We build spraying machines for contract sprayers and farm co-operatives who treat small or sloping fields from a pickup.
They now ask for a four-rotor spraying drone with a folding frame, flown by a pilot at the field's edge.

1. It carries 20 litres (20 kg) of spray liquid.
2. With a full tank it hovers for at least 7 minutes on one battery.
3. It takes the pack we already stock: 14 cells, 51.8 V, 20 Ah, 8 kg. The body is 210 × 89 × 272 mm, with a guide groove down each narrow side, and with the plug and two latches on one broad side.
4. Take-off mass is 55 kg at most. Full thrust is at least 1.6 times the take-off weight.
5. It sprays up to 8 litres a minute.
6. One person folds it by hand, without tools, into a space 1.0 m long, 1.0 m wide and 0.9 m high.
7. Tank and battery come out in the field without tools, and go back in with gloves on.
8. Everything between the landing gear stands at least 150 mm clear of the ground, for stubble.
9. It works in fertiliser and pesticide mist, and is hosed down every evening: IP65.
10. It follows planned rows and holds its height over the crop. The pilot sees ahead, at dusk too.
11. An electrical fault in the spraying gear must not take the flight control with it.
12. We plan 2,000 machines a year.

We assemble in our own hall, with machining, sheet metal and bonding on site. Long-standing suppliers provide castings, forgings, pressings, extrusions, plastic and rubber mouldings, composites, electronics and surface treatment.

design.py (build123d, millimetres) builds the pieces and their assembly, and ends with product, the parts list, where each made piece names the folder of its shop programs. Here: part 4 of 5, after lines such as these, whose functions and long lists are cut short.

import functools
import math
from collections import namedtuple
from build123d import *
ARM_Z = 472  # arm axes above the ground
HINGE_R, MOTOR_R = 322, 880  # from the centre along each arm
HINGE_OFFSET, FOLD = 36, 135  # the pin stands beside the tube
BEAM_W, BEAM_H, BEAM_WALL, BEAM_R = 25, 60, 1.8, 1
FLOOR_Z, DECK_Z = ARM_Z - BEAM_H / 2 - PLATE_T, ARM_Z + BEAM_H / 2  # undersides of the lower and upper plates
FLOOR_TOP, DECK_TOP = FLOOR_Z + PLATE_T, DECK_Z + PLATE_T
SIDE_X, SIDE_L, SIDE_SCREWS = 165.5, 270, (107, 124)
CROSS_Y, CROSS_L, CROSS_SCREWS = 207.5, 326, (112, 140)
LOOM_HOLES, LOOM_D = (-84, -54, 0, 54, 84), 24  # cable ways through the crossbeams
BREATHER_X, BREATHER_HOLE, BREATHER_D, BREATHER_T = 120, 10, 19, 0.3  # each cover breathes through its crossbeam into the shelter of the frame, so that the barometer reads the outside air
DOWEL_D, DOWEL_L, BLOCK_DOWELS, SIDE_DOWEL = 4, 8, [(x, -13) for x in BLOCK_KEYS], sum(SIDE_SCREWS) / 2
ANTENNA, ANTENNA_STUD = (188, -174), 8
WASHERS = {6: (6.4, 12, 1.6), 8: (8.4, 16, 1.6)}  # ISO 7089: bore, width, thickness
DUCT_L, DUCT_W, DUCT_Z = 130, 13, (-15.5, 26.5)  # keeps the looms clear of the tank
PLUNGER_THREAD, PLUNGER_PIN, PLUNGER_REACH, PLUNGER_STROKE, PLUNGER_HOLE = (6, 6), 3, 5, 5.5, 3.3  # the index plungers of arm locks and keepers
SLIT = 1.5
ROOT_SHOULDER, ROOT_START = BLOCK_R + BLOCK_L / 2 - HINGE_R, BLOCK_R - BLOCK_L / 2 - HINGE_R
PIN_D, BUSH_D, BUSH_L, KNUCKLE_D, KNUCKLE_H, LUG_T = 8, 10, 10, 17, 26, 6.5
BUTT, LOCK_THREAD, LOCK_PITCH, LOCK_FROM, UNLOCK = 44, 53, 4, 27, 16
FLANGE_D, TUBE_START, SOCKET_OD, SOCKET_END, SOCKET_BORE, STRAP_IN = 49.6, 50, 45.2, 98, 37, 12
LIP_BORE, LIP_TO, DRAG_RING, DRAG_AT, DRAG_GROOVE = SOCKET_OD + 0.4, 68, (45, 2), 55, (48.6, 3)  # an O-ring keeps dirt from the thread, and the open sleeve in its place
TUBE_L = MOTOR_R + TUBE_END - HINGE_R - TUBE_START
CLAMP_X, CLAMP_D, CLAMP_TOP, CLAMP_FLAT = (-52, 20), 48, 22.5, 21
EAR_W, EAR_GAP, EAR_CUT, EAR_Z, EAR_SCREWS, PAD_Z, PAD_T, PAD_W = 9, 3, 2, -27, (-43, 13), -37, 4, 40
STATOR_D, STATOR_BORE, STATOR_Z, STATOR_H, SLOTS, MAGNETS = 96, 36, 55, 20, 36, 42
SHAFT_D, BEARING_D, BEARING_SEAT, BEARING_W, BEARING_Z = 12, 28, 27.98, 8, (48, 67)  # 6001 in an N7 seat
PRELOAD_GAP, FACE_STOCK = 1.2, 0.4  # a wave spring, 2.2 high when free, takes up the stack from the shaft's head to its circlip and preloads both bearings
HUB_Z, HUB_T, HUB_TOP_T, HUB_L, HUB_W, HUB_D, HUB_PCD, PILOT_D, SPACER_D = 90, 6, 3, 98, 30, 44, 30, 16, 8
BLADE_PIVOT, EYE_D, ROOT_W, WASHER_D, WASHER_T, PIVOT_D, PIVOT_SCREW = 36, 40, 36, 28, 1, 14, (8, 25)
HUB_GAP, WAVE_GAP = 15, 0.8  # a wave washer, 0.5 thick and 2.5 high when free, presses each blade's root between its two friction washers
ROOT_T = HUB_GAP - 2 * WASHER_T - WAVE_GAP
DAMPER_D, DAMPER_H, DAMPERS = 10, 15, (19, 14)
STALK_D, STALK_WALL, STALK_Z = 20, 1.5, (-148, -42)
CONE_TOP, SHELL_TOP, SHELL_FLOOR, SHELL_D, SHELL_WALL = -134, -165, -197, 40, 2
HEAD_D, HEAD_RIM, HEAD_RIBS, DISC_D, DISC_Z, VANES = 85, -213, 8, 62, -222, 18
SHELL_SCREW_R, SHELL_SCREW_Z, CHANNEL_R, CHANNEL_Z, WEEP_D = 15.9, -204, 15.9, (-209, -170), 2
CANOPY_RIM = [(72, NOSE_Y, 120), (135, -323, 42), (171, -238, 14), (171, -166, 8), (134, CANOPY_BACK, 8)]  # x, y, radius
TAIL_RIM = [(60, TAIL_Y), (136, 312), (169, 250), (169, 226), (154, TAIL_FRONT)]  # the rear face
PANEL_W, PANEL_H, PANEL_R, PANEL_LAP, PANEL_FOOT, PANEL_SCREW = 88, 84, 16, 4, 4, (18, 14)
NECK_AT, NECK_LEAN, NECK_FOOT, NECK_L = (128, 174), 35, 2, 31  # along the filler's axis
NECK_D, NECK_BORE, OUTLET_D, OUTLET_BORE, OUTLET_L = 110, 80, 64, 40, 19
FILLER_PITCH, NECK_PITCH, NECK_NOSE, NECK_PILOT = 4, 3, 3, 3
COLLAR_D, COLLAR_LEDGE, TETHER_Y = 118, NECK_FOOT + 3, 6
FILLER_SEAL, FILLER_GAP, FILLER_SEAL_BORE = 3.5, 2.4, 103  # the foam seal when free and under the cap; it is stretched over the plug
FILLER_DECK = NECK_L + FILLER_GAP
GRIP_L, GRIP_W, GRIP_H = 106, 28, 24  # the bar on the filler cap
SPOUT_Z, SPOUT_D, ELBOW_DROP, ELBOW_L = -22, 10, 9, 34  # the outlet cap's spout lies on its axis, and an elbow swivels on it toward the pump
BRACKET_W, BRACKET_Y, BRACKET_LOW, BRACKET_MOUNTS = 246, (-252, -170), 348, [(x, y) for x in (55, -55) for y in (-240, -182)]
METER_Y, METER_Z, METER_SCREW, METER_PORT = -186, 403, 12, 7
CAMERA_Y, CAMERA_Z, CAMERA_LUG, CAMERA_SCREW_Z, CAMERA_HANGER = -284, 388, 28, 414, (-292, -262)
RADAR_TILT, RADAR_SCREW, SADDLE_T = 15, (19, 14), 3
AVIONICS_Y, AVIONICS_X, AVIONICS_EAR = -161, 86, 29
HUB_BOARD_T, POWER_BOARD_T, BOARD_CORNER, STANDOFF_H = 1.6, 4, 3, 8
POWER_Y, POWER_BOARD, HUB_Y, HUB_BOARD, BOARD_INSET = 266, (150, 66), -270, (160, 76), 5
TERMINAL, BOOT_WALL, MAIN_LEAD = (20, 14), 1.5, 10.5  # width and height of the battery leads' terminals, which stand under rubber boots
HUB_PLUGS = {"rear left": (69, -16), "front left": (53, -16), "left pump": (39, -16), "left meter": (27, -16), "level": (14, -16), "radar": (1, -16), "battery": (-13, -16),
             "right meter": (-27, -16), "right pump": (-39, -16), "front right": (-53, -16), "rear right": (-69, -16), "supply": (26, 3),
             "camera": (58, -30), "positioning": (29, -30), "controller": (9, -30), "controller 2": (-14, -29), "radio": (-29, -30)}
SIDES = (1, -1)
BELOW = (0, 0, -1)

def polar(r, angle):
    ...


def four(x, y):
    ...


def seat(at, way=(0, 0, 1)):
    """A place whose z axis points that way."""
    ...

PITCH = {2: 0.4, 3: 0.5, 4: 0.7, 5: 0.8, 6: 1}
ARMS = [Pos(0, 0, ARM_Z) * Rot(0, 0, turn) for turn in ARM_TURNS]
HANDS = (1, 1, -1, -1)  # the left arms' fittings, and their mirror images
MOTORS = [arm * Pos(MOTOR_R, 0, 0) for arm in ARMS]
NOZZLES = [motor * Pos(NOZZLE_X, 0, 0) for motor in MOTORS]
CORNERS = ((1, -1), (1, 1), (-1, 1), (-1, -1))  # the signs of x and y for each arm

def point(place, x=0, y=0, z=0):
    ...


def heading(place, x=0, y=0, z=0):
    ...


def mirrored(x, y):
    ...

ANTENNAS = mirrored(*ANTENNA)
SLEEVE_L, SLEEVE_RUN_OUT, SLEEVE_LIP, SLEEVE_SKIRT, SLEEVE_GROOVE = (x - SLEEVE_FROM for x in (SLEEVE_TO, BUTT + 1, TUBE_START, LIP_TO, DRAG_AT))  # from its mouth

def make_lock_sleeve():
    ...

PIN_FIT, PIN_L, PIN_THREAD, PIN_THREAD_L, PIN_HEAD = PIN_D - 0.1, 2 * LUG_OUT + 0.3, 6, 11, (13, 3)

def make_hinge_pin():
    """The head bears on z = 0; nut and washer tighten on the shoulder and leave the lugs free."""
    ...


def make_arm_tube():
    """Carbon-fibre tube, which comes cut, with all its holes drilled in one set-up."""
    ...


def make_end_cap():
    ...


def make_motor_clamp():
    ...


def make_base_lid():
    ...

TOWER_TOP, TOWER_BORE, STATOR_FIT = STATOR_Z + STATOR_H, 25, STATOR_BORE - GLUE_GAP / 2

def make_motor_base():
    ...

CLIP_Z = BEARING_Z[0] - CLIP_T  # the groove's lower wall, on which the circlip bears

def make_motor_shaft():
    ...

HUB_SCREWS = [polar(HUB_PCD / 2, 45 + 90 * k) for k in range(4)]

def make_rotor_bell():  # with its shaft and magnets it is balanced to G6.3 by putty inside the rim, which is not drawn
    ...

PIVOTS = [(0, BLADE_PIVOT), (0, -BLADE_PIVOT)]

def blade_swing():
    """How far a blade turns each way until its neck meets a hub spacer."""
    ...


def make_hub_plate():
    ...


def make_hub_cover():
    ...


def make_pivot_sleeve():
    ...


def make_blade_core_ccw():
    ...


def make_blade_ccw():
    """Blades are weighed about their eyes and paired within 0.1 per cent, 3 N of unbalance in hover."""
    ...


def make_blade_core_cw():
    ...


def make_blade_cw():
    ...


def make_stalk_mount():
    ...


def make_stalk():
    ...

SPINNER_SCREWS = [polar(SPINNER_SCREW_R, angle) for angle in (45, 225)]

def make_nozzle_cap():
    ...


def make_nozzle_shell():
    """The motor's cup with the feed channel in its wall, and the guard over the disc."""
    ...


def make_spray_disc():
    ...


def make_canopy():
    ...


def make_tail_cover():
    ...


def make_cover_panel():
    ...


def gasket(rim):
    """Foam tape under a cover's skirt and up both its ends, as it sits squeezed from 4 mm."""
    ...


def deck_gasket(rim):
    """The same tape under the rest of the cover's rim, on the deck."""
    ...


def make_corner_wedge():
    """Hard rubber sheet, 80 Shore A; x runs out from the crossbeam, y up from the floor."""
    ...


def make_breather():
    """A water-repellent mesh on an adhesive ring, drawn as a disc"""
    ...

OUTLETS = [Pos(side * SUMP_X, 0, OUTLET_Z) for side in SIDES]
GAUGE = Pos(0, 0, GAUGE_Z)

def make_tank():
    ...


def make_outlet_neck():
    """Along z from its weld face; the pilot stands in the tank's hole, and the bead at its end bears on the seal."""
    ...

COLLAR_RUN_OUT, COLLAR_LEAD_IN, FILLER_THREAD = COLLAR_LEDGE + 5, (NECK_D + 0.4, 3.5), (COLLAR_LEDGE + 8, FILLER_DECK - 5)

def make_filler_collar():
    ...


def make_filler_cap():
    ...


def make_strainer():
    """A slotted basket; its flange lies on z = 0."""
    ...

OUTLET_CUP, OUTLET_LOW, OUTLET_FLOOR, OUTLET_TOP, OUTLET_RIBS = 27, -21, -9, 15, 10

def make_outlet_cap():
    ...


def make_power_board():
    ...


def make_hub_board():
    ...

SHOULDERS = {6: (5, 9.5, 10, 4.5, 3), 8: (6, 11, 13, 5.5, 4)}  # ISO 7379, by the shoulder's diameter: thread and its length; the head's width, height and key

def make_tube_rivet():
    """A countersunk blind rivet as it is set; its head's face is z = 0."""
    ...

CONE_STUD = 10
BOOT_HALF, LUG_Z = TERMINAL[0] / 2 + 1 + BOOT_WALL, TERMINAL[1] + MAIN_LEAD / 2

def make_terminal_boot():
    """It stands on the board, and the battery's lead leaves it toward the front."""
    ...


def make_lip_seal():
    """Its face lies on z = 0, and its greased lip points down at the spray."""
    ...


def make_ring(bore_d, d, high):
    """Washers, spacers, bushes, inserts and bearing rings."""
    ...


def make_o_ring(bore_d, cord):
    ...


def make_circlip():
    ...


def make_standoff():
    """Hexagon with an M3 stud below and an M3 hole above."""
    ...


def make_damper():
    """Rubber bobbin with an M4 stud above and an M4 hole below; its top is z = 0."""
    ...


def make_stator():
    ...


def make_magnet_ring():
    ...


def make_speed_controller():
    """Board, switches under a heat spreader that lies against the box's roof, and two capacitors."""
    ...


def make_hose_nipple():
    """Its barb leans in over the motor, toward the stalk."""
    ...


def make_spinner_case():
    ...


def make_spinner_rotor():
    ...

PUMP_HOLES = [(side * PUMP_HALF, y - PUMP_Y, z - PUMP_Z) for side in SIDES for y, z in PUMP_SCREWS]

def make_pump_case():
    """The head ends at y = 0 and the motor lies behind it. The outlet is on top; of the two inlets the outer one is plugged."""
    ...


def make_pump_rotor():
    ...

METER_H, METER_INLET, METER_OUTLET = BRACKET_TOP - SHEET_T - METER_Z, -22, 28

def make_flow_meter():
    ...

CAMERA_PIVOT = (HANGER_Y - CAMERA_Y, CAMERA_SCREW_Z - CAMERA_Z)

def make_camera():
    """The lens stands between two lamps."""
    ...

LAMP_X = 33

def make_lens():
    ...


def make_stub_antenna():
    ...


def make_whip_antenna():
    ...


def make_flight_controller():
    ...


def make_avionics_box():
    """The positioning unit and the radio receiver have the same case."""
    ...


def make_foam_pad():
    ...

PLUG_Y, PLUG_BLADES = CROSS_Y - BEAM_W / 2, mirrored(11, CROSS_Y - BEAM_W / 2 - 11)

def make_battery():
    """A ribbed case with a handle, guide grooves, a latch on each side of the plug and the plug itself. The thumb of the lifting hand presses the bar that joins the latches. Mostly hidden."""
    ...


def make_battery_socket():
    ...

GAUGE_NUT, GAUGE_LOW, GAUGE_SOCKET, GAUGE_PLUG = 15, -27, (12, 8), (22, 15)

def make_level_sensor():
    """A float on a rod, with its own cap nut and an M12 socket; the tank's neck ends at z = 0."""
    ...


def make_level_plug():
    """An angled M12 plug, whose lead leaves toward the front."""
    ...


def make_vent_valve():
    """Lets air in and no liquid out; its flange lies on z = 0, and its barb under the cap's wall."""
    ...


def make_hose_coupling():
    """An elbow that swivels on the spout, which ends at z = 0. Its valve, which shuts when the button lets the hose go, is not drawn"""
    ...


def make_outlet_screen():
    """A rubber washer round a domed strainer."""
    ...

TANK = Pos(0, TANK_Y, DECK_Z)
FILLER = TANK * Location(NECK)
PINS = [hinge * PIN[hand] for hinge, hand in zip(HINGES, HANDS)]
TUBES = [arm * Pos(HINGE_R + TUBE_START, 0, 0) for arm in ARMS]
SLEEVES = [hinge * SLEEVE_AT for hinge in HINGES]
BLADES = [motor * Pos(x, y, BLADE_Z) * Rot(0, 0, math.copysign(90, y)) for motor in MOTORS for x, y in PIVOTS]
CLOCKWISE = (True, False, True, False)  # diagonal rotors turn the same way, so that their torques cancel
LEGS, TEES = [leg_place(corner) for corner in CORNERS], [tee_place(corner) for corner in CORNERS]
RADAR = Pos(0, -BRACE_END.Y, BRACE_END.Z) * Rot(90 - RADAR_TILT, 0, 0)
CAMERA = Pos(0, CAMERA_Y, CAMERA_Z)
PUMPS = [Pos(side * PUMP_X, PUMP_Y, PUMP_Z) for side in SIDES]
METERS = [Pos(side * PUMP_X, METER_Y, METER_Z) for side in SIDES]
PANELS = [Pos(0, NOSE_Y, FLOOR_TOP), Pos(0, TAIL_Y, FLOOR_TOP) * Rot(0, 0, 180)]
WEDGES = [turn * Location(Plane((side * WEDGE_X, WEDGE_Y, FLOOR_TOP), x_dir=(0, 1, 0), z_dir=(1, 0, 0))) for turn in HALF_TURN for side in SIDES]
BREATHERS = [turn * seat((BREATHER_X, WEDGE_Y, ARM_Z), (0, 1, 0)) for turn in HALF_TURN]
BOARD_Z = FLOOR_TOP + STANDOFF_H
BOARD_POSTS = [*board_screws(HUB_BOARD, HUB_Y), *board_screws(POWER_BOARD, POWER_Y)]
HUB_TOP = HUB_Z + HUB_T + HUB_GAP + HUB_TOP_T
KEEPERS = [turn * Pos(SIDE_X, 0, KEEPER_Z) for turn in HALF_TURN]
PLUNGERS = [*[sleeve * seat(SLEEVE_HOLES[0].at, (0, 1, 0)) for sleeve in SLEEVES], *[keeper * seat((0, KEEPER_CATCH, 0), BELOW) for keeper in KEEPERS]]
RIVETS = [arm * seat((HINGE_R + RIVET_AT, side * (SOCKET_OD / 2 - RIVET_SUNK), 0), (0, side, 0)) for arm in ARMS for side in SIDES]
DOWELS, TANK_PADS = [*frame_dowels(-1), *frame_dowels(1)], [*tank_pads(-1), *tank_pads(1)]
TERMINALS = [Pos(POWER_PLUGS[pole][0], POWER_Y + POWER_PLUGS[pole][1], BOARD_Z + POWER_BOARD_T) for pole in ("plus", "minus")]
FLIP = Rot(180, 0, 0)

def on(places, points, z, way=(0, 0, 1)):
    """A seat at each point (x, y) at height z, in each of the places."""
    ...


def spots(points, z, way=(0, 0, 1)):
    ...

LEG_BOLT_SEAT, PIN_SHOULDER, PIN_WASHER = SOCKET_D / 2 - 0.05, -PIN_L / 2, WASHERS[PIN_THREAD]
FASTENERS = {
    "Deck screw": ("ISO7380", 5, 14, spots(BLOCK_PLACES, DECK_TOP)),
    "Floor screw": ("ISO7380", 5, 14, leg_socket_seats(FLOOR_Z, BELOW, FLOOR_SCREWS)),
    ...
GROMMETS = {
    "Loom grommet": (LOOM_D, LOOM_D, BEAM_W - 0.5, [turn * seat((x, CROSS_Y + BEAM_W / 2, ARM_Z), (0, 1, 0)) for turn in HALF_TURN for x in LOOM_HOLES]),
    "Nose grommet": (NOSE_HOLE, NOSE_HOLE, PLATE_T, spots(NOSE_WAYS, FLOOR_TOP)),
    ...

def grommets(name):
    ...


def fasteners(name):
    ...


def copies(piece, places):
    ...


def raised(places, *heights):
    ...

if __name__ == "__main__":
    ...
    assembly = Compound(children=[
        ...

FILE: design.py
        *copies(make_ring(PIN_D, BUSH_D, BUSH_L), raised(PINS, KNUCKLE_H / 2 - BUSH_L, -KNUCKLE_H / 2)),  # Hinge bush
        *copies(make_hinge_pin(), raised(PINS, PIN_L / 2)),  # Hinge pin
        *copies(make_ring(*PIN_WASHER), raised(PINS, PIN_SHOULDER - PIN_WASHER[2])),  # Pin washer
        *copies(make_lock_sleeve(), SLEEVES),  # Lock sleeve
        *copies(make_o_ring(*DRAG_RING), raised(SLEEVES, SLEEVE_GROOVE)),  # Sleeve ring
        *copies(make_arm_tube(), TUBES),  # Arm tube
        *copies(make_tube_rivet(), RIVETS),  # Tube rivet
        *copies(make_end_cap(), MOTORS),  # End cap
        *copies(make_motor_clamp(), MOTORS),  # Motor clamp
        *copies(make_base_lid(), raised(MOTORS, CLAMP_TOP)),  # Base lid
        *copies(make_motor_base(), MOTORS),  # Motor base
        *copies(make_speed_controller(), MOTORS),  # Speed controller
        *copies(make_stator(), MOTORS),  # Stator
        *copies(make_magnet_ring(), MOTORS),  # Magnet ring
        *copies(make_ring(17.2, BEARING_D, BEARING_W), raised(MOTORS, *BEARING_Z)),  # Bearing outer ring
        *copies(make_ring(SHAFT_D, 17.1, BEARING_W), raised(MOTORS, *BEARING_Z)),  # Bearing inner ring
        *copies(make_motor_shaft(), MOTORS),  # Motor shaft
        *copies(make_circlip(), raised(MOTORS, CLIP_Z)),  # Circlip
        *copies(make_ring(SHAFT_D + 0.2, 16.6, PRELOAD_GAP), raised(MOTORS, TOWER_TOP)),  # Bearing spring
        *copies(make_rotor_bell(), MOTORS),  # Rotor bell
        *copies(make_hub_plate(), raised(MOTORS, HUB_Z)),  # Hub plate
        *copies(make_hub_cover(), raised(MOTORS, HUB_Z + HUB_T + HUB_GAP)),  # Hub cover
        *copies(make_ring(4.3, SPACER_D, HUB_GAP), on(MOTORS, HUB_SCREWS, HUB_Z + HUB_T)),  # Hub spacer
        *copies(make_pivot_sleeve(), raised(BLADES, -ROOT_T / 2 - WASHER_T)),  # Pivot sleeve
        *copies(make_ring(PIVOT_D + 0.1, WASHER_D, WASHER_T), raised(BLADES, -ROOT_T / 2 - WASHER_T, ROOT_T / 2)),  # Friction washer
        *copies(make_ring(PIVOT_D + 1, WASHER_D, 0.5), raised(BLADES, ROOT_T / 2 + WASHER_T)),  # Pivot spring
        *copies(make_ring(*WASHERS[8]), on(MOTORS, PIVOTS, HUB_TOP)),  # Pivot washer
        *copies(make_ring(*WASHERS[6]), on(MOTORS, PIVOTS, HUB_Z, BELOW)),  # Pivot nut washer
        *copies(make_blade_cw(), [place for k, place in enumerate(BLADES) if CLOCKWISE[k // 2]]),  # Blade CW
        *copies(make_blade_ccw(), [place for k, place in enumerate(BLADES) if not CLOCKWISE[k // 2]]),  # Blade CCW
        *copies(make_blade_core_cw(), [place for k, place in enumerate(BLADES) if CLOCKWISE[k // 2]]),  # Blade core CW
        *copies(make_blade_core_ccw(), [place for k, place in enumerate(BLADES) if not CLOCKWISE[k // 2]]),  # Blade core CCW
        *copies(make_damper(), on(NOZZLES, four(*DAMPERS), PAD_Z)),  # Nozzle damper
        *copies(make_stalk_mount(), NOZZLES),  # Stalk mount
        *copies(make_stalk(), raised(NOZZLES, STALK_Z[0])),  # Stalk
        *copies(make_nozzle_cap(), NOZZLES),  # Nozzle cap
        *copies(make_nozzle_shell(), NOZZLES),  # Nozzle shell
        *copies(make_hose_nipple(), on(NOZZLES, [(CHANNEL_R, 0)], 0)),  # Hose nipple
        *copies(make_lip_seal(), raised(NOZZLES, SHELL_FLOOR)),  # Shaft seal
        *copies(make_spinner_case(), NOZZLES),  # Disc motor
        *copies(make_spinner_rotor(), NOZZLES),  # Disc motor rotor
        *copies(make_spray_disc(), NOZZLES),  # Spray disc
        TANK * make_tank(),  # Tank-1
        FILLER * make_filler_collar(),  # Filler collar-1
        *copies(make_outlet_neck(), [TANK * place * Pos(0, 0, OUTLET_L) * FLIP for place in (*OUTLETS, GAUGE)]),  # Outlet neck
        FILLER * Pos(0, 0, COLLAR_LEDGE) * make_strainer(),  # Strainer-1
        FILLER * Pos(0, 0, NECK_L + (FILLER_GAP - FILLER_SEAL) / 2) * make_ring(FILLER_SEAL_BORE, COLLAR_D + 2, FILLER_SEAL),  # Filler seal-1
        FILLER * Pos(0, 0, FILLER_DECK + GRIP_H) * make_vent_valve(),  # Vent valve-1
        FILLER * make_filler_cap(),  # Filler cap-1
        *copies(make_outlet_screen(), [TANK * place for place in OUTLETS]),  # Outlet screen
        *copies(make_outlet_cap(), [TANK * place for place in OUTLETS]),  # Outlet cap
        *copies(make_hose_coupling(), [TANK * place * Pos(0, 0, SPOUT_Z) for place in OUTLETS]),  # Hose coupling
        TANK * GAUGE * make_level_sensor(),  # Level sensor-1
        TANK * GAUGE * Pos(0, 0, GAUGE_LOW) * make_level_plug(),  # Level plug-1
        *copies(make_damper(), spots(BRACKET_MOUNTS, FLOOR_Z)),  # Pump damper
        *copies(make_pump_case(), PUMPS),  # Pump
        *copies(make_pump_rotor(), PUMPS),  # Pump rotor
        *copies(make_flow_meter(), METERS),  # Flow meter
        CAMERA * make_camera(),  # Camera-1
        *copies(make_lens(), [CAMERA * seat((x, y, 0), (0, -1, 0)) for x, y in ((LAMP_X, -14), (0, -27), (-LAMP_X, -14))]),  # Lens
        *copies(make_stub_antenna(), spots(ANTENNAS, DECK_TOP)),  # Stub antenna
        *copies(make_whip_antenna(), spots(ANTENNAS, FLOOR_Z, BELOW)),  # Whip antenna
        Pos(0, AVIONICS_Y, DECK_TOP) * make_foam_pad(),  # Foam pad-1
        Pos(0, AVIONICS_Y, DECK_TOP + 3) * make_flight_controller(),  # Flight controller-1
        Pos(AVIONICS_X, AVIONICS_Y, DECK_TOP) * make_avionics_box(),  # Positioning unit-1
        Pos(-AVIONICS_X, AVIONICS_Y, DECK_TOP) * make_avionics_box(),  # Radio receiver-1
        *copies(make_standoff(), spots(BOARD_POSTS, FLOOR_TOP)),  # Standoff
        Pos(0, HUB_Y, BOARD_Z) * make_hub_board(),  # Hub board-1
        Pos(0, POWER_Y, BOARD_Z) * make_power_board(),  # Power board-1
        *copies(make_terminal_boot(), TERMINALS),  # Terminal boot
        make_battery_socket(),  # Battery socket-1
        make_battery(),  # Battery-1
        Pos(0, 0, FLOOR_TOP) * make_canopy(),  # Canopy-1
        Pos(0, 0, FLOOR_TOP) * make_tail_cover(),  # Tail cover-1
        Pos(0, 0, FLOOR_TOP) * gasket(CANOPY_RIM),  # Canopy gasket-1
        Pos(0, 0, FLOOR_TOP) * gasket(TAIL_RIM),  # Tail gasket-1
        Pos(0, 0, DECK_TOP) * deck_gasket(CANOPY_RIM),  # Front deck gasket-1
        Pos(0, 0, DECK_TOP) * deck_gasket(TAIL_RIM),  # Rear deck gasket-1
        *copies(make_corner_wedge(), WEDGES),  # Corner wedge
        *copies(make_breather(), BREATHERS),  # Breather
        *copies(make_cover_panel(), PANELS),  # Cover panel
        *copies(make_ring(3, 4.1, 4), on(PANELS, mirrored(*PANEL_SCREW), 0)),  # Panel insert
        *grommets("Loom grommet"),  # Loom grommet
        *grommets("Nose grommet"),  # Nose grommet
        *grommets("Floor grommet"),  # Floor grommet
        *grommets("Deck grommet"),  # Deck grommet
        *grommets("Lead grommet"),  # Lead grommet
        *grommets("Phase grommet"),  # Phase grommet
        *grommets("Hose grommet"),  # Hose grommet
        *fasteners("Deck screw"),  # Deck screw
        *fasteners("Floor screw"),  # Floor screw
        *fasteners("Upper beam screw"),  # Upper beam screw
        *fasteners("Lower beam screw"),  # Lower beam screw
        *fasteners("Leg socket screw"),  # Leg socket screw
        *fasteners("Leg socket bolt"),  # Leg socket bolt
        *fasteners("Leg socket nut"),  # Leg socket nut
        *fasteners("Leg bolt"),  # Leg bolt
        *fasteners("Leg nut"),  # Leg nut
        *fasteners("Coupler screw"),  # Coupler screw
        *fasteners("Coupler nut"),  # Coupler nut
        *fasteners("Tee screw"),  # Tee screw
        *fasteners("Tee nut"),  # Tee nut
        *fasteners("Radar screw"),  # Radar screw
        *fasteners("Holder screw"),  # Holder screw
        *fasteners("Keeper screw"),  # Keeper screw
        *fasteners("Pad nut"),  # Pad nut
        *fasteners("Battery socket screw"),  # Battery socket screw
        *fasteners("Cradle screw"),  # Cradle screw
        *fasteners("Bracket screw"),  # Bracket screw
        *fasteners("Pump screw"),  # Pump screw
        *fasteners("Meter screw"),  # Meter screw
        *fasteners("Hanger screw"),  # Hanger screw
        *fasteners("Camera screw"),  # Camera screw
        *fasteners("Board screw"),  # Board screw
        *fasteners("Power board screw"),  # Power board screw
        *fasteners("Avionics screw"),  # Avionics screw
        *fasteners("Cover screw"),  # Cover screw
        *fasteners("Panel screw"),  # Panel screw
        *fasteners("Root screw"),  # Root screw
        *fasteners("Pin nut"),  # Pin nut
        *fasteners("Clamp screw"),  # Clamp screw
        *fasteners("Tube screw"),  # Tube screw
        *fasteners("Lid screw"),  # Lid screw
        *fasteners("Base screw"),  # Base screw
        *fasteners("Hub screw"),  # Hub screw
        *fasteners("Pivot screw"),  # Pivot screw
        *fasteners("Pivot nut"),  # Pivot nut
        *fasteners("Mount screw"),  # Mount screw
        *fasteners("Shell screw"),  # Shell screw
        *fasteners("Disc screw"),  # Disc screw
        *fasteners("Disc motor screw"),  # Disc motor screw
    ])

    # ------------------------------------------------------------ the product

    BLACK, ANODISED, GRAPHITE = "black paint", "black anodised", "#3a3a3c anodised"
    NYLON, RED, MILKY = "black plastic", "#e3161c plastic", "#c9c9cb plastic"
    ALLOY, PROFILE, SHEET, DIE_CAST, FILLED = "aluminium 6061-T6", "aluminium 6063-T6", "aluminium 5052-H32", "aluminium A380", "PA6-GF30"
    MADE = {
        "Side beam": (PROFILE, ANODISED), "Crossbeam": (PROFILE, ANODISED), "Corner block": (ALLOY, ANODISED),
        "Front floor": (SHEET, ANODISED), "Rear floor": (SHEET, ANODISED), "Front deck": (SHEET, ANODISED), "Rear deck": (SHEET, ANODISED),
        "Tank keeper": (SHEET, ANODISED), "Battery cradle": (SHEET, ANODISED), "Pump bracket": (SHEET, ANODISED), "Camera hanger": (SHEET, ANODISED),
        "Arm holder": (FILLED, NYLON), "Leg socket A": (DIE_CAST, BLACK), "Leg socket B": (DIE_CAST, BLACK), "Leg": (ALLOY, ANODISED),
        "Ground tube": (ALLOY, GRAPHITE), "Skid coupler": (FILLED, NYLON), "Tee shell A": (FILLED, NYLON), "Tee shell B": (FILLED, NYLON), "Brace": (ALLOY, ANODISED), "Radar saddle": (FILLED, NYLON),
        "Left hinge root": (DIE_CAST, BLACK), "Right hinge root": (DIE_CAST, BLACK), "Left hinge socket": (DIE_CAST, BLACK), "Right hinge socket": (DIE_CAST, BLACK),
        "Hinge pin": ("stainless steel 304", "stainless steel"), "Lock sleeve": (DIE_CAST, BLACK),
        "End cap": ("TPU", NYLON), "Motor clamp": (ALLOY, ANODISED), "Base lid": (ALLOY, ANODISED), "Motor base": (DIE_CAST, BLACK),
        "Motor shaft": ("stainless steel 420", "stainless steel"), "Rotor bell": (DIE_CAST, BLACK), "Hub plate": (ALLOY, ANODISED), "Hub cover": (ALLOY, ANODISED),
        "Pivot sleeve": ("stainless steel 303", "stainless steel"), "Blade CW": (FILLED, "#323234 plastic"), "Blade CCW": (FILLED, "#323234 plastic"),
        "Blade core CW": (FILLED, "#323234 plastic"), "Blade core CCW": (FILLED, "#323234 plastic"),
        "Stalk mount": (FILLED, NYLON), "Stalk": (ALLOY, ANODISED), "Nozzle cap": (FILLED, NYLON), "Nozzle shell": (FILLED, NYLON), "Spray disc": ("acetal (POM)", NYLON),
        "Tank": ("HDPE", MILKY), "Filler collar": ("HDPE", NYLON), "Outlet neck": ("HDPE", MILKY),
        "Strainer": ("PP", "white plastic"), "Filler cap": ("PP", NYLON), "Outlet cap": ("PP", NYLON),
        "Hub board": ("FR4", "green plastic"), "Power board": ("FR4", "green plastic"), "Canopy": ("ASA", RED), "Tail cover": ("ASA", RED), "Cover panel": ("ASA", "#202022 plastic"),
        "Corner wedge": ("rubber EPDM", "black rubber"),
    }

    def thread(male, d, start, end, pitch=None):
        return {"male": male, "d": d, "pitch": pitch or PITCH[d], "from": list(start), "to": list(end)}

    def tapped(d, points, way, depth):
        return [thread(False, d, at, Vector(at) + Vector(way) * depth) for at in points]

    def unit(name, finish, material, grams, **more):
        return {"bought": name, "finish": finish, "material": material, "grams": grams, **more}

    MOTOR = "brushless outrunner motor 9620, frameless, 100 rpm/V, 54 V 1440 W"
    SPINNER = "sealed brushless outrunner motor 24 x 26 with driver, 60 V 120 W, 15000 rpm"
    PLUNGER = "index plunger M6 with knob and spring, pin 3 x 5"
    PUMP = "diaphragm pump with brushless motor and driver, 60 V 60 W, 5 L/min, push-in ports 12 and 8 mm, outlet valve opens at 0.3 bar"  # so the tank does not siphon through the nozzles
    CAMERA_UNIT = "camera with two LED lamps, 12 V 10 W"
    damper = unit("rubber bobbin mount 10 x 15, M4 stud and hole", "black rubber", "rubber NR", 4, threads=[thread(True, 4, (0, 0, 0), (0, 0, 6)), *tapped(4, [(0, 0, -DAMPER_H)], (0, 0, 1), 6)])
    antenna_stud = [thread(True, 6, (0, 0, 0), (0, 0, -ANTENNA_STUD))]
    BOUGHT = {
        "Foam sleeve": unit("EVA foam tube 38 x 19.4", "black rubber", "foam", 22),
        "Holder buffer": unit("rubber cord 8 x 8", "black rubber", "rubber EPDM", 0.5),
        **{name: {"bought": f"ISO2338 {DOWEL_D}x{DOWEL_L}", "material": "stainless steel 304", "finish": "stainless steel"} for name in ("Floor dowel", "Deck dowel")},
        "Arm tube": unit(f"carbon-fibre tube 40 x 37 x {TUBE_L}, cut and drilled", "#3a3a3c plastic", "carbon fibre", 155),
        "Tube rivet": unit("countersunk blind rivet 4 x 8", "stainless steel", "stainless steel 304", 0.8, set=True),
        "Index plunger": unit(PLUNGER, "blackened steel", "stainless steel 303", 2.5, threads=[thread(True, PLUNGER_THREAD[0], (0, 0, 0), (0, 0, -PLUNGER_THREAD[1]))]),
        "Plunger pin": unit(PLUNGER, "blackened steel", "stainless steel 303", 3),
        "Tank pad": unit("conical rubber buffer 20 x 15, M4 stud", "black rubber", "rubber EPDM", 7, threads=[thread(True, 4, (0, 0, 0), (0, 0, -CONE_STUD))]),
        "Loom duct": unit(f"self-adhesive cable duct 13 x 42 x {DUCT_L}", NYLON, "PVC", 19),
        "Terminal boot": unit("insulating boot for an M10 terminal", "black rubber", "silicone", 6),
        "Bearing spring": unit("wave spring 12 x 17, 2.2 free, 60 N at 1.2", "stainless steel", "stainless spring steel 301", 0.3),  # drawn as a ring, as it sits
        "Radar": unit("24 GHz radar, 12 V 3 W", NYLON, "ABS", 110, threads=tapped(3, [(x, y, SLIT / 2) for x, y in four(*RADAR_SCREW)], (0, 0, 1), 10)),
        "Hinge bush": unit("plain bush 8 x 10 x 10", "bronze", "sintered bronze", 2),
        "Sleeve ring": {"bought": "ORING {}x{}".format(*DRAG_RING), "material": "rubber EPDM"},
        **{name: {"bought": f"CLINCH M{d}", "material": "stainless steel 304", "finish": "stainless steel"} for name, d in (("Floor nut", 4), ("Deck nut", 4), ("Antenna nut", 6))},
        "Pivot spring": {"bought": f"DIN137 M{PIVOT_D}", "material": "stainless spring steel 301", "finish": "stainless steel"},  # a wave washer, drawn flat
        **{name: {"bought": f"ISO7089 M{d}", "material": "stainless steel 304", "finish": "stainless steel"}
           for name, d in (("Pin washer", 6), ("Keeper washer", 6), ("Pivot washer", 8), ("Pivot nut washer", 6))},
        "Speed controller": unit("potted brushless speed controller, 14 cells, 80 A, 120 A peak", "green plastic", "FR4", 110),
        "Stator": unit(MOTOR, "copper", "electrical steel M270-35A", 560),
        "Magnet ring": unit(MOTOR, BLACK, "mild steel S235", 205),
        "Bearing outer ring": {"bought": "BEARING 6001"},  # 6001-2RS, whose balls and two seals are not drawn
        "Bearing inner ring": {"bought": "BEARING 6001"},

        "Circlip": unit("circlip DIN 471 12 x 1", "stainless steel", "stainless spring steel 301", 0.6, flexible=True),
        "Hub spacer": unit("spacer 8 x 4.3 x 15", ANODISED, ALLOY, 1.5),
        "Friction washer": unit("PTFE washer 14 x 28 x 1", "white plastic", "PTFE", 1),
        "Nozzle damper": damper,
        "Pump damper": damper,
        "Hose nipple": unit("barbed hose nipple 4 mm, 45 degrees, with a plain stem", "stainless steel", "stainless steel 316", 1),
        "Shaft seal": unit("radial lip seal 4 x 8 x 2, greased", "black rubber", "rubber FKM", 0.2),
        "Disc motor": unit(SPINNER, "aluminium", ALLOY, 38, threads=tapped(2, [(x, y, SHELL_FLOOR) for x, y in SPINNER_SCREWS], (0, 0, 1), 5)),
        "Disc motor rotor": unit(SPINNER, "stainless steel", "stainless steel 420", 18, threads=tapped(2, [(0, 0, DISC_Z + 2)], (0, 0, 1), 5)),
        "Filler seal": unit("closed-cell EPDM foam ring 103 x 120 x 3.5", "black rubber", "foam", 2),
        "Vent valve": unit("push-in duckbill valve 5 mm", "black rubber", "rubber FKM", 0.3),
        "Hose coupling": unit("swivel elbow, push-in 10 mm, with a self-closing quick coupling for 12 mm hose", NYLON, "acetal (POM)", 20),
        "Outlet screen": unit("rubber filter washer 60 x 2.4, 50 mesh", "black rubber", "rubber FKM", 9),
        "Level sensor": unit("float level sensor 340 mm with cap nut, seal and M12 socket, 12 V", NYLON, "PP", 70,
                             threads=[thread(False, OUTLET_D, (0, 0, GAUGE_NUT), (0, 0, 0), NECK_PITCH), thread(True, GAUGE_SOCKET[0], (0, 0, GAUGE_LOW), (0, 0, GAUGE_LOW - GAUGE_SOCKET[1]), 1)]),
        "Level plug": unit("angled sensor plug M12, IP67", NYLON, "PA6", 8, threads=[thread(False, GAUGE_SOCKET[0], (0, 0, 0), (0, 0, -GAUGE_SOCKET[1] - 1), 1)]),
        "Pump": unit(PUMP, NYLON, FILLED, 300, threads=[t for at in PUMP_HOLES for t in tapped(4, [at], (-math.copysign(1, at[0]), 0, 0), 8)]),
        "Pump rotor": unit(PUMP, "stainless steel", "stainless steel 420", 110),
        "Flow meter": unit("electromagnetic flow meter, push-in ports 8 and twice 6 mm, 12 V, 0.2 to 8 L/min", NYLON, "PP", 70, threads=tapped(4, [(x, y, METER_H) for x, y in mirrored(METER_SCREW, 0)], BELOW, 8)),
        "Camera": unit(CAMERA_UNIT, NYLON, "ABS", 95, threads=[t for side in SIDES for t in tapped(4, [(side * CAMERA_LUG / 2, *CAMERA_PIVOT)], (-side, 0, 0), 8)]),
        "Lens": unit(CAMERA_UNIT, "#d8d8d8 plastic", "glass", 1),
        "Stub antenna": unit("helical satellite antenna, M6 stud", NYLON, "ABS", 25, threads=antenna_stud),
        "Whip antenna": unit("2.4 GHz whip antenna, M6 stud", NYLON, "ABS", 8, threads=antenna_stud),
        "Foam pad": unit("double-sided foam tape 3 mm", "grey rubber", "foam", 1),
        "Flight controller": unit("sealed flight controller with gyroscopes, barometer, compass and two supply inputs, 12 V 4 W", BLACK, ALLOY, 90),
        "Positioning unit": unit("RTK positioning unit, two antennas, 12 V 2 W", BLACK, ALLOY, 70),
        "Radio receiver": unit("radio and video link 2.4 GHz, 12 V 5 W", BLACK, ALLOY, 70),
        "Standoff": unit("hexagon standoff M3 x 8, stud and hole", "brass", "brass C360", 1.5, threads=[thread(True, 3, (0, 0, 0), (0, 0, -4)), *tapped(3, [(0, 0, STANDOFF_H)], BELOW, 6)]),
        "Battery socket": unit("anti-spark battery socket with data pins, 60 V, 200 A, 400 A peak", NYLON, "PA6-GF30 V0", 95),
        "Battery": unit("lithium battery 14 cells, 51.8 V 20 Ah, with protection, switch, fuse, thermistor and CAN monitor", "#77787a plastic", "PC-ABS V0", 8000),
        **{name: unit("EPDM foam tape 3 x 4", "black rubber", "foam", 2) for name in ("Canopy gasket", "Tail gasket", "Front deck gasket", "Rear deck gasket")},
        "Breather": unit(f"self-adhesive vent {BREATHER_D} mm, water-repellent mesh 20 um, 260 rayl", NYLON, "PET", 0.1),
        "Panel insert": unit("knurled heat-set insert M3 x 4", "brass", "brass C360", 0.2, threads=tapped(3, [(0, 0, 0)], (0, 0, 1), 4)),
    }
    pieces = {name: {"folder": name.lower().replace(" ", "_"), "material": material, "finish": finish} for name, (material, finish) in MADE.items()} | BOUGHT
    for name, (standard, d, length, _) in FASTENERS.items():
        size = f"{d}x{length}" if standard == "TAPPING" else f"M{d}x{length}" if length else f"M{d}"
        pieces[name] = {"bought": f"{standard} {size}", "material": "stainless steel 304", "finish": "stainless steel"}
        if standard == "ISO7379":
            stud, stud_l = SHOULDERS[d][:2]
            pieces[name] = {"bought": f"shoulder screw ISO 7379 {d} x {length} M{stud}, class 12.9, zinc flake", "material": "alloy steel 42CrMo4", "finish": "blackened steel",
                            "threads": [thread(True, stud, (0, 0, -length), (0, 0, -length - stud_l))]}
    for name, (length, width, reach, _) in GROMMETS.items():
        pieces[name] = {"bought": f"push-in grommet {length} x {width} x {reach}", "material": "rubber EPDM", "finish": "black rubber"}
    pieces["Filler collar"]["threads"] = [thread(False, NECK_D, (0, 0, NECK_L - COLLAR_LEAD_IN[1]), (0, 0, COLLAR_RUN_OUT), FILLER_PITCH)]
    pieces["Outlet neck"]["threads"] = [thread(True, OUTLET_D, (0, 0, OUTLET_L - NECK_NOSE - 2), (0, 0, 0), NECK_PITCH)]
    pieces["Filler cap"]["threads"] = [thread(True, NECK_D, *[(0, 0, z) for z in FILLER_THREAD], FILLER_PITCH)]
    pieces["Outlet cap"]["threads"] = [thread(False, OUTLET_D, (0, 0, OUTLET_TOP), (0, 0, NECK_NOSE), NECK_PITCH)]

    def of(name, k, n=1):
        """The n copies of a piece that belong to arm or corner k."""
        return [one(name, k * n + i) for i in range(n)]

    def one(name, k=0):
        if name in ("Hinge root", "Hinge socket"):
            name, k = f"{('Left', 'Right')[k // 2]} {name.lower()}", k % 2
        return f"{name}-{k + 1}"

    def every(name, n=0):
        return of(name, 0, n or len(FASTENERS[name][3]))

    def blade(k, i, name="Blade"):
        return one(f"{name} {'CW' if CLOCKWISE[k] else 'CCW'}", k // 2 * 2 + i)

    def leg_socket_of(k):
        return one("Leg socket A" if k % 2 else "Leg socket B", k // 2)

    NAMES = ("front left", "rear left", "rear right", "front right")
    ON_ARM = {"Hinge socket": 1, "Hinge bush": 2, "Arm tube": 1, "Tube rivet": 2, "End cap": 1, "Motor clamp": 1, "Base lid": 1, "Motor base": 1, "Speed controller": 1, "Stator": 1,
              "Bearing outer ring": 2, "Nozzle damper": 4, "Stalk mount": 1, "Stalk": 1, "Nozzle cap": 1, "Nozzle shell": 1, "Hose nipple": 1, "Shaft seal": 1, "Disc motor": 1,
              "Lead grommet": 1, "Phase grommet": 1, "Hose grommet": 1,
              "Clamp screw": 2, "Tube screw": 2, "Lid screw": 4, "Base screw": 4, "Mount screw": 4, "Shell screw": 2, "Disc motor screw": 2}
    ON_ROTOR = {"Magnet ring": 1, "Bearing inner ring": 2, "Motor shaft": 1, "Circlip": 1, "Bearing spring": 1, "Rotor bell": 1, "Hub plate": 1, "Hub cover": 1, "Hub spacer": 4,
                "Pivot sleeve": 2, "Friction washer": 4, "Pivot spring": 2, "Hub screw": 4, "Pivot screw": 2, "Pivot washer": 2, "Pivot nut washer": 2, "Pivot nut": 2}
    UNSCREWED = 360 * UNLOCK / LOCK_PITCH
    BLADES_STOWED, ROTORS_STOWED = 88, (0, -8, 8, 0)  # the blades lie side by side along the arm before it folds
    bodies, joints, drives, stops, joins, bends = {"frame": []}, [], [], [], [], []

    def hinge(name, base, moves, place, axis=(0, 0, 1), **more):
        return {"name": name, "type": "hinge", "on": base, "moves": moves, "at": point(place), "axis": heading(place, *axis), **more}

    def plunger(k):
        return [one("Index plunger", k), one("Plunger pin", k)]

    def add_catch(name, base, k):
        """An index plunger's pin, which its spring keeps in."""
        bodies[f"{name} pin"] = [one("Plunger pin", k)]
        joints.append(hinge(f"{name} catch", base, f"{name} pin", PLUNGERS[k], type="slide", range=[0, PLUNGER_STROKE], holds_by=plunger(k)))
        stops.extend({"joint": f"{name} catch", "at": at, "between": plunger(k)} for at in (0, PLUNGER_STROKE))

    def released(name):
        return {f"{name} catch": PLUNGER_STROKE}

    def stowed(k):
        name = NAMES[k]
        return released(name) | {f"{name} pivot 1": BLADES_STOWED, f"{name} pivot 2": -BLADES_STOWED, f"{name} motor": ROTORS_STOWED[k], f"{name} lock": UNSCREWED}

    def before_fold(k):
        """A front arm folds over the rear one of its side."""
        rear = (1, 1, 2, 2)[k]
        return stowed(k) | ({} if k == rear else stowed(rear) | {f"{NAMES[rear]} fold": FOLD})

    for k, name in enumerate(NAMES):
        arm, rotor, fork = f"{name} arm", f"{name} rotor", (0, 1, 3, 2)[k]
        holder, buffers = one("Arm holder", fork), of("Holder buffer", fork, 2)
        bodies[arm] = [copy for piece, n in ON_ARM.items() for copy in of(piece, k, n)]
        bodies[f"{name} sleeve"] = [one("Lock sleeve", k), one("Sleeve ring", k), one("Index plunger", k)]
        bodies[rotor] = [copy for piece, n in ON_ROTOR.items() for copy in of(piece, k, n)]
        bodies[f"{name} disc"] = [one("Disc motor rotor", k), one("Spray disc", k), one("Disc screw", k)]
        joints += [
            hinge(f"{name} fold", "frame", arm, PINS[k], range=[0, FOLD], after=before_fold(k), holds_by=[one("Hinge socket", k), one("Hinge root", k)]),  # drawn together by the sleeve
            hinge(f"{name} lock", arm, f"{name} sleeve", SLEEVES[k], type="screw", pitch=LOCK_PITCH, range=[0, UNSCREWED], after=released(name), comes_out=True),  # it leaves the thread and stays on the arm
            hinge(f"{name} motor", arm, rotor, MOTORS[k] * Pos(0, 0, STATOR_Z + STATOR_H / 2)),
            hinge(f"{name} nozzle", arm, f"{name} disc", NOZZLES[k] * Pos(0, 0, SHELL_FLOOR)),
        ]
        add_catch(name, f"{name} sleeve", k)
        for i in range(2):  # friction sets a blade for stowing; in flight its own pull holds it straight
            bodies[f"{name} blade {i + 1}"] = [blade(k, i), blade(k, i, "Blade core")]
            joins.append([*bodies[f"{name} blade {i + 1}"], "overmould"])
            joints.append(hinge(f"{name} pivot {i + 1}", rotor, f"{name} blade {i + 1}", BLADES[2 * k + i], range=[-blade_swing(), blade_swing()],
                                holds_by=[one("Friction washer", 4 * k + 2 * i + 1), blade(k, i)]))
        stops += [{"joint": f"{name} fold", "at": 0, "between": [one("Hinge socket", k), one("Hinge root", k)]},
                  {"joint": f"{name} fold", "at": FOLD, "between": [one("Arm tube", k), holder]},
                  {"joint": f"{name} lock", "at": 0, "between": [one("Lock sleeve", k), one("Hinge socket", k)]}]
        bends += [[buffer, one("Arm tube", k)] for buffer in buffers]
        joins += [[buffer, holder, "glue"] for buffer in buffers]
        drives += [{"joint": f"{name} motor", "by": [one("Stator", k), one("Magnet ring", k)], "rated": 4.6, "peak": 9, "speed": 4000 * 6},
                   {"joint": f"{name} nozzle", "by": [one("Disc motor", k), one("Disc motor rotor", k)], "rated": 0.076, "peak": 0.15, "speed": 15000 * 6}]
        for first, second, how in (
            ("Arm tube", "Hinge socket", "glue"), ("End cap", "Arm tube", "press"), ("Motor clamp", "Arm tube", "clamp"), ("Stator", "Motor base", "glue"),
            ("Speed controller", "Motor base", "glue"), ("Magnet ring", "Rotor bell", "glue"), ("Motor shaft", "Rotor bell", "press"), ("Circlip", "Motor shaft", "snap"),
            ("Stalk", "Stalk mount", "glue"), ("Stalk", "Nozzle cap", "glue"), ("Hose nipple", "Nozzle shell", "glue"), ("Shaft seal", "Nozzle shell", "press"), ("Spray disc", "Disc motor rotor", "press"),
            ("Foam sleeve", "Leg", "press"), ("Skid coupler", "Leg", "clamp"), ("Tee shell A", "Leg", "clamp"), ("Tee shell B", "Leg", "clamp"),
            ("Lead grommet", "Base lid", "press"), ("Phase grommet", "Motor base", "press"), ("Hose grommet", "Motor clamp", "press"),
        ):
            joins.append([one(first, k), one(second, k), how])
        for piece, host in (("Hinge bush", "Hinge socket"), ("Bearing outer ring", "Motor base"), ("Bearing inner ring", "Motor shaft")):
            joins += [[copy, one(host, k), "press"] for copy in of(piece, k, 2)]
        joins += [[rivet, one("Arm tube", k), "stake"] for rivet in of("Tube rivet", k, 2)]
        joins.append([one("Skid coupler", k), one("Ground tube", k // 2), "clamp"])
    for k, name in enumerate(("left keeper", "right keeper")):  # half a turn frees the tank
        bodies[name] = [one("Tank keeper", k), one("Index plunger", 4 + k)]
        joints.append(hinge(name, "frame", name, KEEPERS[k], after=released(name)))
        add_catch(name, name, 4 + k)
        joins.append([one("Loom duct", k), one("Side beam", k), "glue"])
    DOWEL_HOSTS = [*[one("Corner block", k) for k in (0, 0, 3, 3)], *every("Side beam", 2), *[one("Corner block", k) for k in (1, 1, 2, 2)], *every("Side beam", 2)]
    for k, name in enumerate(("left pump", "right pump")):
        bodies[f"{name} rotor"] = of("Pump rotor", k)
        joints.append(hinge(name, "frame", f"{name} rotor", PUMPS[k] * Pos(0, 37, 0), (0, 1, 0)))
        drives.append({"joint": name, "by": [one("Pump", k), one("Pump rotor", k)], "rated": 0.13, "peak": 0.3, "speed": 3500 * 6})
    CLINCHED = {"Front floor": [*every("Floor nut", 10)[:6], *of("Antenna nut", 0, 2)], "Rear floor": every("Floor nut", 10)[6:],
                "Front deck": [*of("Deck nut", 0, 2), *of("Antenna nut", 1, 2)], "Rear deck": of("Deck nut", 1, 2)}
    joins += [
        *[[nut, one(name), "press"] for name, nuts in CLINCHED.items() for nut in nuts],  # clinched: the plate flows into each nut's undercut
        *[[one(name, k), host, "press"] for name in ("Floor dowel", "Deck dowel") for k, host in enumerate(DOWEL_HOSTS)],
        ["Front deck gasket-1", "Front deck-1", "glue"], ["Rear deck gasket-1", "Rear deck-1", "glue"], *[[boot, "Power board-1", "glue"] for boot in every("Terminal boot", 2)],
        ["Radar saddle-1", "Brace-1", "clamp"], ["Radar-1", "Brace-1", "clamp"], ["Battery-1", "Rear deck-1", "snap"],
        ["Tank-1", "Side beam-1", "rests"], ["Tank-1", "Side beam-2", "rests"], ["Foam pad-1", "Front deck-1", "glue"], ["Flight controller-1", "Foam pad-1", "glue"],
        ["Canopy gasket-1", "Front floor-1", "glue"], ["Tail gasket-1", "Rear floor-1", "glue"], ["Cover panel-1", "Canopy-1", "glue"], ["Cover panel-2", "Tail cover-1", "glue"],
        *[[copy, one("Crossbeam", k), "glue"] for k in range(2) for copy in (*of("Corner wedge", k, 2), one("Breather", k))],
        ["Vent valve-1", "Filler cap-1", "press"], *[[one("Hose coupling", k), one("Outlet cap", k), "press"] for k in range(2)],  # held by barb and collets
        *[[copy, "Tank-1", "weld"] for copy in ("Filler collar-1", *every("Outlet neck", 3))],  # spin-welded, all round
        *[[copy, one("Crossbeam", k), "press"] for k in range(2) for copy in of("Loom grommet", k, len(LOOM_HOLES))],
        *[[copy, host, "press"] for name, host in (("Nose", "Front floor-1"), ("Floor", "Front floor-1"), ("Deck", "Front deck-1")) for copy in every(f"{name} grommet", 2)],
        *[[one("Panel insert", i), one("Cover panel", i // 2), "press"] for i in range(4)],  # melted in by their knurls
    ]

    # ------------------------------------------------------------ order of assembly

    ABOVE = (0, 0, 1)

    def put(names, way=None, travel=120, **more):
        return {"put": [names] if isinstance(names, str) else list(names), **({"from": list(way), "travel": travel} if way else {}), **more}

    def group(name, *steps):
        return {"group": name, "steps": list(steps)}

    def drive_in(name, first=0, n=0):
        """Steps for those screws or nuts, one for each direction."""
        _, _, length, places = FASTENERS[name]
        ways = {}
        for i in range(first, first + (n or len(places))):
            ways.setdefault(tuple(round(v, 5) + 0 for v in heading(places[i], z=1)), []).append(one(name, i))
        return [put(names, way, length + 14) for way, names in ways.items()]

    def arm_steps(k):
        name, out, pin = NAMES[k], heading(ARMS[k], x=1), heading(PINS[k], z=1)
        outer, inner, bushes = of("Bearing outer ring", k, 2), of("Bearing inner ring", k, 2), of("Hinge bush", k, 2)
        return [
            group(f"{name} bell", put(one("Rotor bell", k)), put(one("Motor shaft", k), ABOVE, 60), put(one("Magnet ring", k), BELOW, 60)),
            # The shaft is pressed through the upper bearing while a tube, put up through the empty lower seat, backs its inner ring.
            # The lower bearing follows under a flat sleeve on both its rings, with the shaft's head on a stop and the base screwed to the nest: no press force passes the balls.
            group(f"{name} motor", put(one("Motor base", k)), put([outer[1], inner[1]], ABOVE, 20), put([one("Stator", k), one("Bearing spring", k)], ABOVE, 40),
                  put(f"@{name} bell", ABOVE, 50), put([outer[0], inner[0]], BELOW, 40), put([one("Circlip", k), one("Phase grommet", k)], BELOW, 30), put(one("Speed controller", k), BELOW, 30)),
            group(f"{name} nozzle", put(one("Nozzle shell", k)), put(one("Shaft seal", k), ABOVE, 40),
                  put([one("Disc motor", k), one("Disc motor rotor", k)], ABOVE, 70), *drive_in("Disc motor screw", 2 * k, 2), put(one("Hose nipple", k), ABOVE, 20)),
            group(f"{name} knuckle", put(one("Hinge socket", k)), put(bushes[0], pin, 30), put(bushes[1], [-v for v in pin], 30)),
            put(f"@{name} knuckle", turn={"at": point(PINS[k]), "axis": pin, "angle": 90}, path=[[40 * v for v in heading(PINS[k], x=0.5, y=1)]]),
            put(one("Hinge pin", k), pin, 70), put(one("Pin washer", k), [-v for v in pin], 20), *drive_in("Pin nut", k, 1),
            put(one("Arm tube", k), out, 70), *[put(one("Tube rivet", i), heading(RIVETS[i], z=1), 15) for i in (2 * k, 2 * k + 1)],
            group(f"{name} lock", put(one("Lock sleeve", k)), put(one("Sleeve ring", k), out, 40)),
            put(f"@{name} lock", path=[[step * v for v in out] for step in (UNLOCK, TUBE_L + 20)], lead=LOCK_PITCH, at=point(SLEEVES[k])), put(plunger(k), heading(PLUNGERS[k], z=1), 20),
            put(one("Motor clamp", k), out, 110), *drive_in("Tube screw", 2 * k, 2), *drive_in("Clamp screw", 2 * k, 2),
            put(one("Base lid", k), ABOVE, 20), *drive_in("Lid screw", 4 * k, 4), put(one("Lead grommet", k), ABOVE, 15), put(f"@{name} motor", ABOVE, 30), *drive_in("Base screw", 4 * k, 4),
            put([*of("Nozzle damper", k, 4), one("Hose grommet", k)], BELOW, 25), put(one("Stalk mount", k), BELOW, 30), *drive_in("Mount screw", 4 * k, 4), put(one("Stalk", k), BELOW, 30),
            put(one("Nozzle cap", k), BELOW, 25), put(f"@{name} nozzle", BELOW, 20), *drive_in("Shell screw", 2 * k, 2),
            put(one("Spray disc", k), BELOW, 25), *drive_in("Disc screw", k, 1), put(one("End cap", k), out, 40),
        ]

    def hub_steps(k):
        washers, name = of("Friction washer", k, 4), f"{NAMES[k]} propeller"
        return [*[group(f"{name} blade {i + 1}", put(blade(k, i, "Blade core")), put(blade(k, i), ABOVE, 30)) for i in range(2)],
                group(name, put(one("Hub plate", k)), put([*of("Hub spacer", k, 4), *of("Pivot sleeve", k, 2)], ABOVE, 20), put(washers[::2], ABOVE, 20),
                      *[put(f"@{name} blade {i}", ABOVE, 40) for i in (1, 2)], put(washers[1::2], ABOVE, 20), put(of("Pivot spring", k, 2), ABOVE, 20), put(one("Hub cover", k), ABOVE, 20), put(of("Pivot washer", k, 2), ABOVE, 10),
                      *drive_in("Pivot screw", 2 * k, 2), put(of("Pivot nut washer", k, 2), BELOW, 20), *drive_in("Pivot nut", 2 * k, 2)),
                put(f"@{name}", ABOVE, 30), *drive_in("Hub screw", 4 * k, 4)]

    def skid_steps(side):
        steps = [put(one("Ground tube", side))]
        for k in (2 * side, 2 * side + 1):
            end, up = (0, CORNERS[k][1], 0), heading(LEGS[k], x=-1)
            steps += [group(f"{NAMES[k]} leg", put(one("Leg", k)), put(one("Foam sleeve", k), along=one("Leg", k)), put(leg_socket_of(k), up, 50),
                            *drive_in("Leg bolt", k, 1), *drive_in("Leg nut", k, 1)),
                      put(one("Skid coupler", k), end, 40), put(f"@{NAMES[k]} leg", end, 40), *drive_in("Coupler screw", 2 * k, 2), *drive_in("Coupler nut", 2 * k, 2)]
        return steps

    def tee_steps(half):
        """The shells on one side of the braces; the right tees are the left ones turned over."""
        return [put(one("Tee shell A" if half * hand > 0 else "Tee shell B", k), heading(TEES[k], z=half * hand), 30) for k, hand in enumerate(HANDS)]

    def cover_steps(k, cover_name):
        inward = (0, SIDES[k], 0)
        return [group(f"panel {k + 1}", put(one("Cover panel", k)), put(of("Panel insert", k, 2), BELOW, 15)),
                group(cover_name.lower(), put(one(cover_name)), put(f"@panel {k + 1}", path=[[0, 8 * inward[1], 0], [0, 0, -110]])),
                put(f"@{cover_name.lower()}", ABOVE, 130), *drive_in("Cover screw", 2 * k, 2), *drive_in("Panel screw", 2 * k, 2)]

    neck = heading(FILLER, z=1)
    order = [
        put(["Front floor-1", "Rear floor-1"]), put(CLINCHED["Front floor"] + CLINCHED["Rear floor"] + every("Floor dowel", len(DOWELS)), ABOVE, 10),
        put(every("Tank pad", 4), ABOVE, 15), *drive_in("Pad nut"), put(every("Corner block", 4), ABOVE, 70), *drive_in("Floor screw"),
        put(every("Side beam", 2), ABOVE, 70), put(every("Crossbeam", 2), ABOVE, 70), *drive_in("Lower beam screw"),
        *[put(of("Loom grommet", k, len(LOOM_HOLES)), (0, way, 0), 30) for k, way in enumerate(SIDES)], put([*every("Nose grommet", 2), *every("Floor grommet", 2)], ABOVE, 70),
        put("Battery socket-1", ABOVE, 70), *drive_in("Battery socket screw"),
        put(every("Standoff", 8), ABOVE, 70), put(["Hub board-1", "Power board-1"], ABOVE, 70), *drive_in("Board screw"), *drive_in("Power board screw"), put(every("Terminal boot", 2), ABOVE, 40),
        put("Loom duct-1", (-1, 0, 0), 10), put("Loom duct-2", (1, 0, 0), 10), put(every("Deck dowel", len(DOWELS)), ABOVE, 10),
        put("Battery cradle-1", BELOW, 30), *drive_in("Cradle screw"), put(every("Whip antenna", 2), BELOW, 20),
        group("pumps", put("Pump bracket-1"), put(["Pump-1", "Pump rotor-1"], BELOW, 80), put(["Pump-2", "Pump rotor-2"], BELOW, 80), *drive_in("Pump screw"),
              put(every("Flow meter", 2), (0, 1, 0), 60), *drive_in("Meter screw")),
        group("left skid", *skid_steps(0)), group("right skid", *skid_steps(1)),
        put("@left skid", BELOW, 200), put("@right skid", BELOW, 200), *drive_in("Leg socket screw"), *drive_in("Leg socket bolt"), *drive_in("Leg socket nut"),
        *tee_steps(-1), *[put(one("Brace", k), heading(TEES[k], z=1), 30) for k in range(2)], *tee_steps(1), *drive_in("Tee screw"), *drive_in("Tee nut"),
        *[step for name in ("Front deck", "Rear deck") for step in (group(name.lower(), put(one(name)), put(CLINCHED[name], BELOW, 10)), put(f"@{name.lower()}", ABOVE, 30))],
        *drive_in("Deck screw"), *drive_in("Upper beam screw"), put([*every("Stub antenna", 2), *every("Deck grommet", 2)], ABOVE, 20),
        put(every("Pump damper", 4), BELOW, 20), put("@pumps", (0, -1, 0), 200), *drive_in("Bracket screw"),
        put("Camera hanger-1", BELOW, 20), *drive_in("Hanger screw"), put(["Camera-1", *every("Lens", 3)], BELOW, 40), *drive_in("Camera screw"),
        put("Radar-1", heading(RADAR, z=1), 40), put("Radar saddle-1", heading(RADAR, z=-1), 30), *drive_in("Radar screw"),
        put("Foam pad-1", ABOVE, 20), put(["Flight controller-1", "Positioning unit-1", "Radio receiver-1"], ABOVE, 30), *drive_in("Avionics screw"),
        *[put(one("Hinge root", k), heading(ARMS[k], x=1), 70) for k in range(4)], *drive_in("Root screw"),
        put(of("Arm holder", 0, 2), (1, 0, 0), 160), put(of("Arm holder", 1, 2), (-1, 0, 0), 160), *drive_in("Holder screw"), put(every("Holder buffer", 8), (0, 1, 0), 20),
        *[step for k in range(4) for step in arm_steps(k)],
        *[put([*of("Corner wedge", k, 2), one("Breather", k)], (0, way, 0), 30) for k, way in enumerate(SIDES)],
        put(["Canopy gasket-1", "Tail gasket-1"], ABOVE, 70), put(["Front deck gasket-1", "Rear deck gasket-1"], ABOVE, 70), *cover_steps(0, "Canopy"), *cover_steps(1, "Tail cover"),
        group("tank", put("Tank-1"), put("Filler collar-1", neck, 20), put(every("Outlet neck", 3), BELOW, 40),
              put(every("Outlet screen", 2), BELOW, 20), put(every("Outlet cap", 2), BELOW, 30), put(every("Hose coupling", 2), BELOW, 30), put("Level sensor-1", BELOW, 380),
              put("Strainer-1", neck, 90), put("Filler seal-1", neck, 20), put("Filler cap-1", neck, 40), put("Vent valve-1", neck, 20)),
        put("@tank", ABOVE, 460), put("Level plug-1", BELOW, 15), put("Tank keeper-1", (1, 0, 0), 60), put("Tank keeper-2", (-1, 0, 0), 60),
        put(every("Keeper washer", 2), BELOW, 10), *drive_in("Keeper screw"), put(plunger(4), BELOW, 20), put(plunger(5), BELOW, 20),
        *[step for k in range(4) for step in hub_steps(k)],
        put("Battery-1", ABOVE, 480),
    ]


    # ------------------------------------------------------------ cables and hoses
    #
    # Rail            Source                                          Current
    # 51.8 V          battery, with its own switch and fuse           130 A in hover, 345 A for seconds; two 4 AWG leads from the socket to M10 terminals on the power board
    # nose 51.8 V     power board, 20 A ceramic fuse (breaks 20 kA)   12.2 A; XT30 and a two-core 14 AWG lead to the hub board. Each board has a 60 V surge suppressor
    # 6 spray feeds   hub board, a 4 A fuse each (breaks 1.5 kA)      2.3 A to each disc motor, 1.2 A to each pump
    # 4 times 12 V    hub board, a 1 A fuse and an LM5164 each        controller 0.3 A, link 0.6 A, camera 0.8 A, sensors 0.3 A; what hangs in the spray shares no rail with what flies the machine
    #
    # Load                     Driver or input                             Cable
    # 4 rotor motors           speed controller in the motor base, 80 A    XT90, two 10 AWG leads and bullet plugs; three 12 AWG phase leads; the motors' own CAN pair in the five-core arm lead
    # 4 disc motors            their own drivers, spray feeds, DISC        five-core arm lead, then a three-core lead down the stalk
    # 2 pumps                  their own drivers, spray feeds, PUMP_L, _R  three-core leads
    # 2 flow meters, level     sensor rail, FLOW_L, FLOW_R, LEVEL          three-core leads; the level sensor's unplugs at the tank
    # radar                    sensor rail, CAN                            four-core lead
    # battery's monitor        CAN, and the hub board's divider, VBAT      three-core lead from the socket's data pins
    # positioning unit         link rail, CAN                              four-core lead; two coaxial leads to the stub antennas
    # camera and lamps         camera rail                                 two-core lead; video lead to the radio
    # radio                    link rail                                   two-core lead; serial lead to the flight controller; two coaxial leads to the whips
    # flight controller        its own rail, and the link rail as spare    two eight-core leads, whose plugs at the hub board are of different series
    # A rotor lifts 122 N at 3,000 rpm with 4.4 N m and 30 A, and 217 N at 4,000 rpm with 7.8 N m and 72 A; it speeds up with 9 N m and 83 A. Full tank, 8 minutes of hover take 17 of the battery's 20 Ah.
    # There are no brakes, encoders or fans. There is no stop button: the pilot disarms by radio, and the battery's switch cuts every drive.

    X, Y, Z = Vector(1, 0, 0), Vector(0, 1, 0), Vector(0, 0, 1)
    PLUS, MINUS, LEAD, HOSE = "red rubber", "black rubber", "#2a2a2c rubber", "black plastic"
    PLUG_TOP, POWER_PLUG_TOP, DUCT_X = BOARD_Z + HUB_BOARD_T + 12, BOARD_Z + POWER_BOARD_T + 15, SIDE_X - (BEAM_W + DUCT_W) / 2
    FRONT_WALL, BACK_WALL, SLACK_R = CROSS_Y + BEAM_W / 2, CROSS_Y - BEAM_W / 2, 13
    cables = []

    def stations(body, place, *points):
        """Each point is x, y, z and the cable's direction there, in that place."""
        return [[body, list(point(place, x, y, z)), list(heading(place, *way))] for x, y, z, way in points]

    def in_frame(side, *points):
        """Points as on the left side; side -1 mirrors them."""
        return stations("frame", Location(), *[(side * x, y, z, (side * way.X, way.Y, way.Z)) for x, y, z, way in points])

    def lay(d, finish, *parts):
        cables.append({"d": d, "finish": finish, "through": sum(parts, [])})

    def from_hub(plug):
        x, y = HUB_PLUGS[plug]
        return in_frame(1, (x, HUB_Y + y, PLUG_TOP, Z))

    def through_crossbeam(end, x, z, way):
        return [(x, y, z, Y * way) for y in sorted((end * FRONT_WALL, end * BACK_WALL))[::way]]

    def through_duct(z, way):
        return [(DUCT_X, way * y, z, Y * way) for y in (-70, 70)]

    def along_arm(k, y, z):
        """Out through the root and the fold. The loom lies in the tube as a loose helix, whose 80 mm of slack the fold draws out."""
        arm, first, step = f"{NAMES[k]} arm", math.degrees(math.atan2(z, y)), 27
        helix = [(HINGE_R + 120 + i * step, *polar(SLACK_R, first + 90 * i), Vector(step, *polar(SLACK_R * math.pi / 2, first + 90 * (i + 1)))) for i in range(13)]
        return [*stations("frame", ARMS[k], (HINGE_R + ROOT_START, y, z, X), (HINGE_R - 12, y, z, X)), *stations(arm, ARMS[k], (HINGE_R + TUBE_START + 6, y, z, X), *helix)]

    for lane, finish, terminal in zip(SIDES, (PLUS, MINUS), TERMINALS):
        lay(MAIN_LEAD, finish, in_frame(1, (lane * 5.5, PLUG_Y, ARM_Z, Y), (lane * 5.5, FRONT_WALL, ARM_Z, Y)), stations("frame", terminal, (0, -BOOT_HALF, LUG_Z, Y), (0, 0, LUG_Z, Y)))
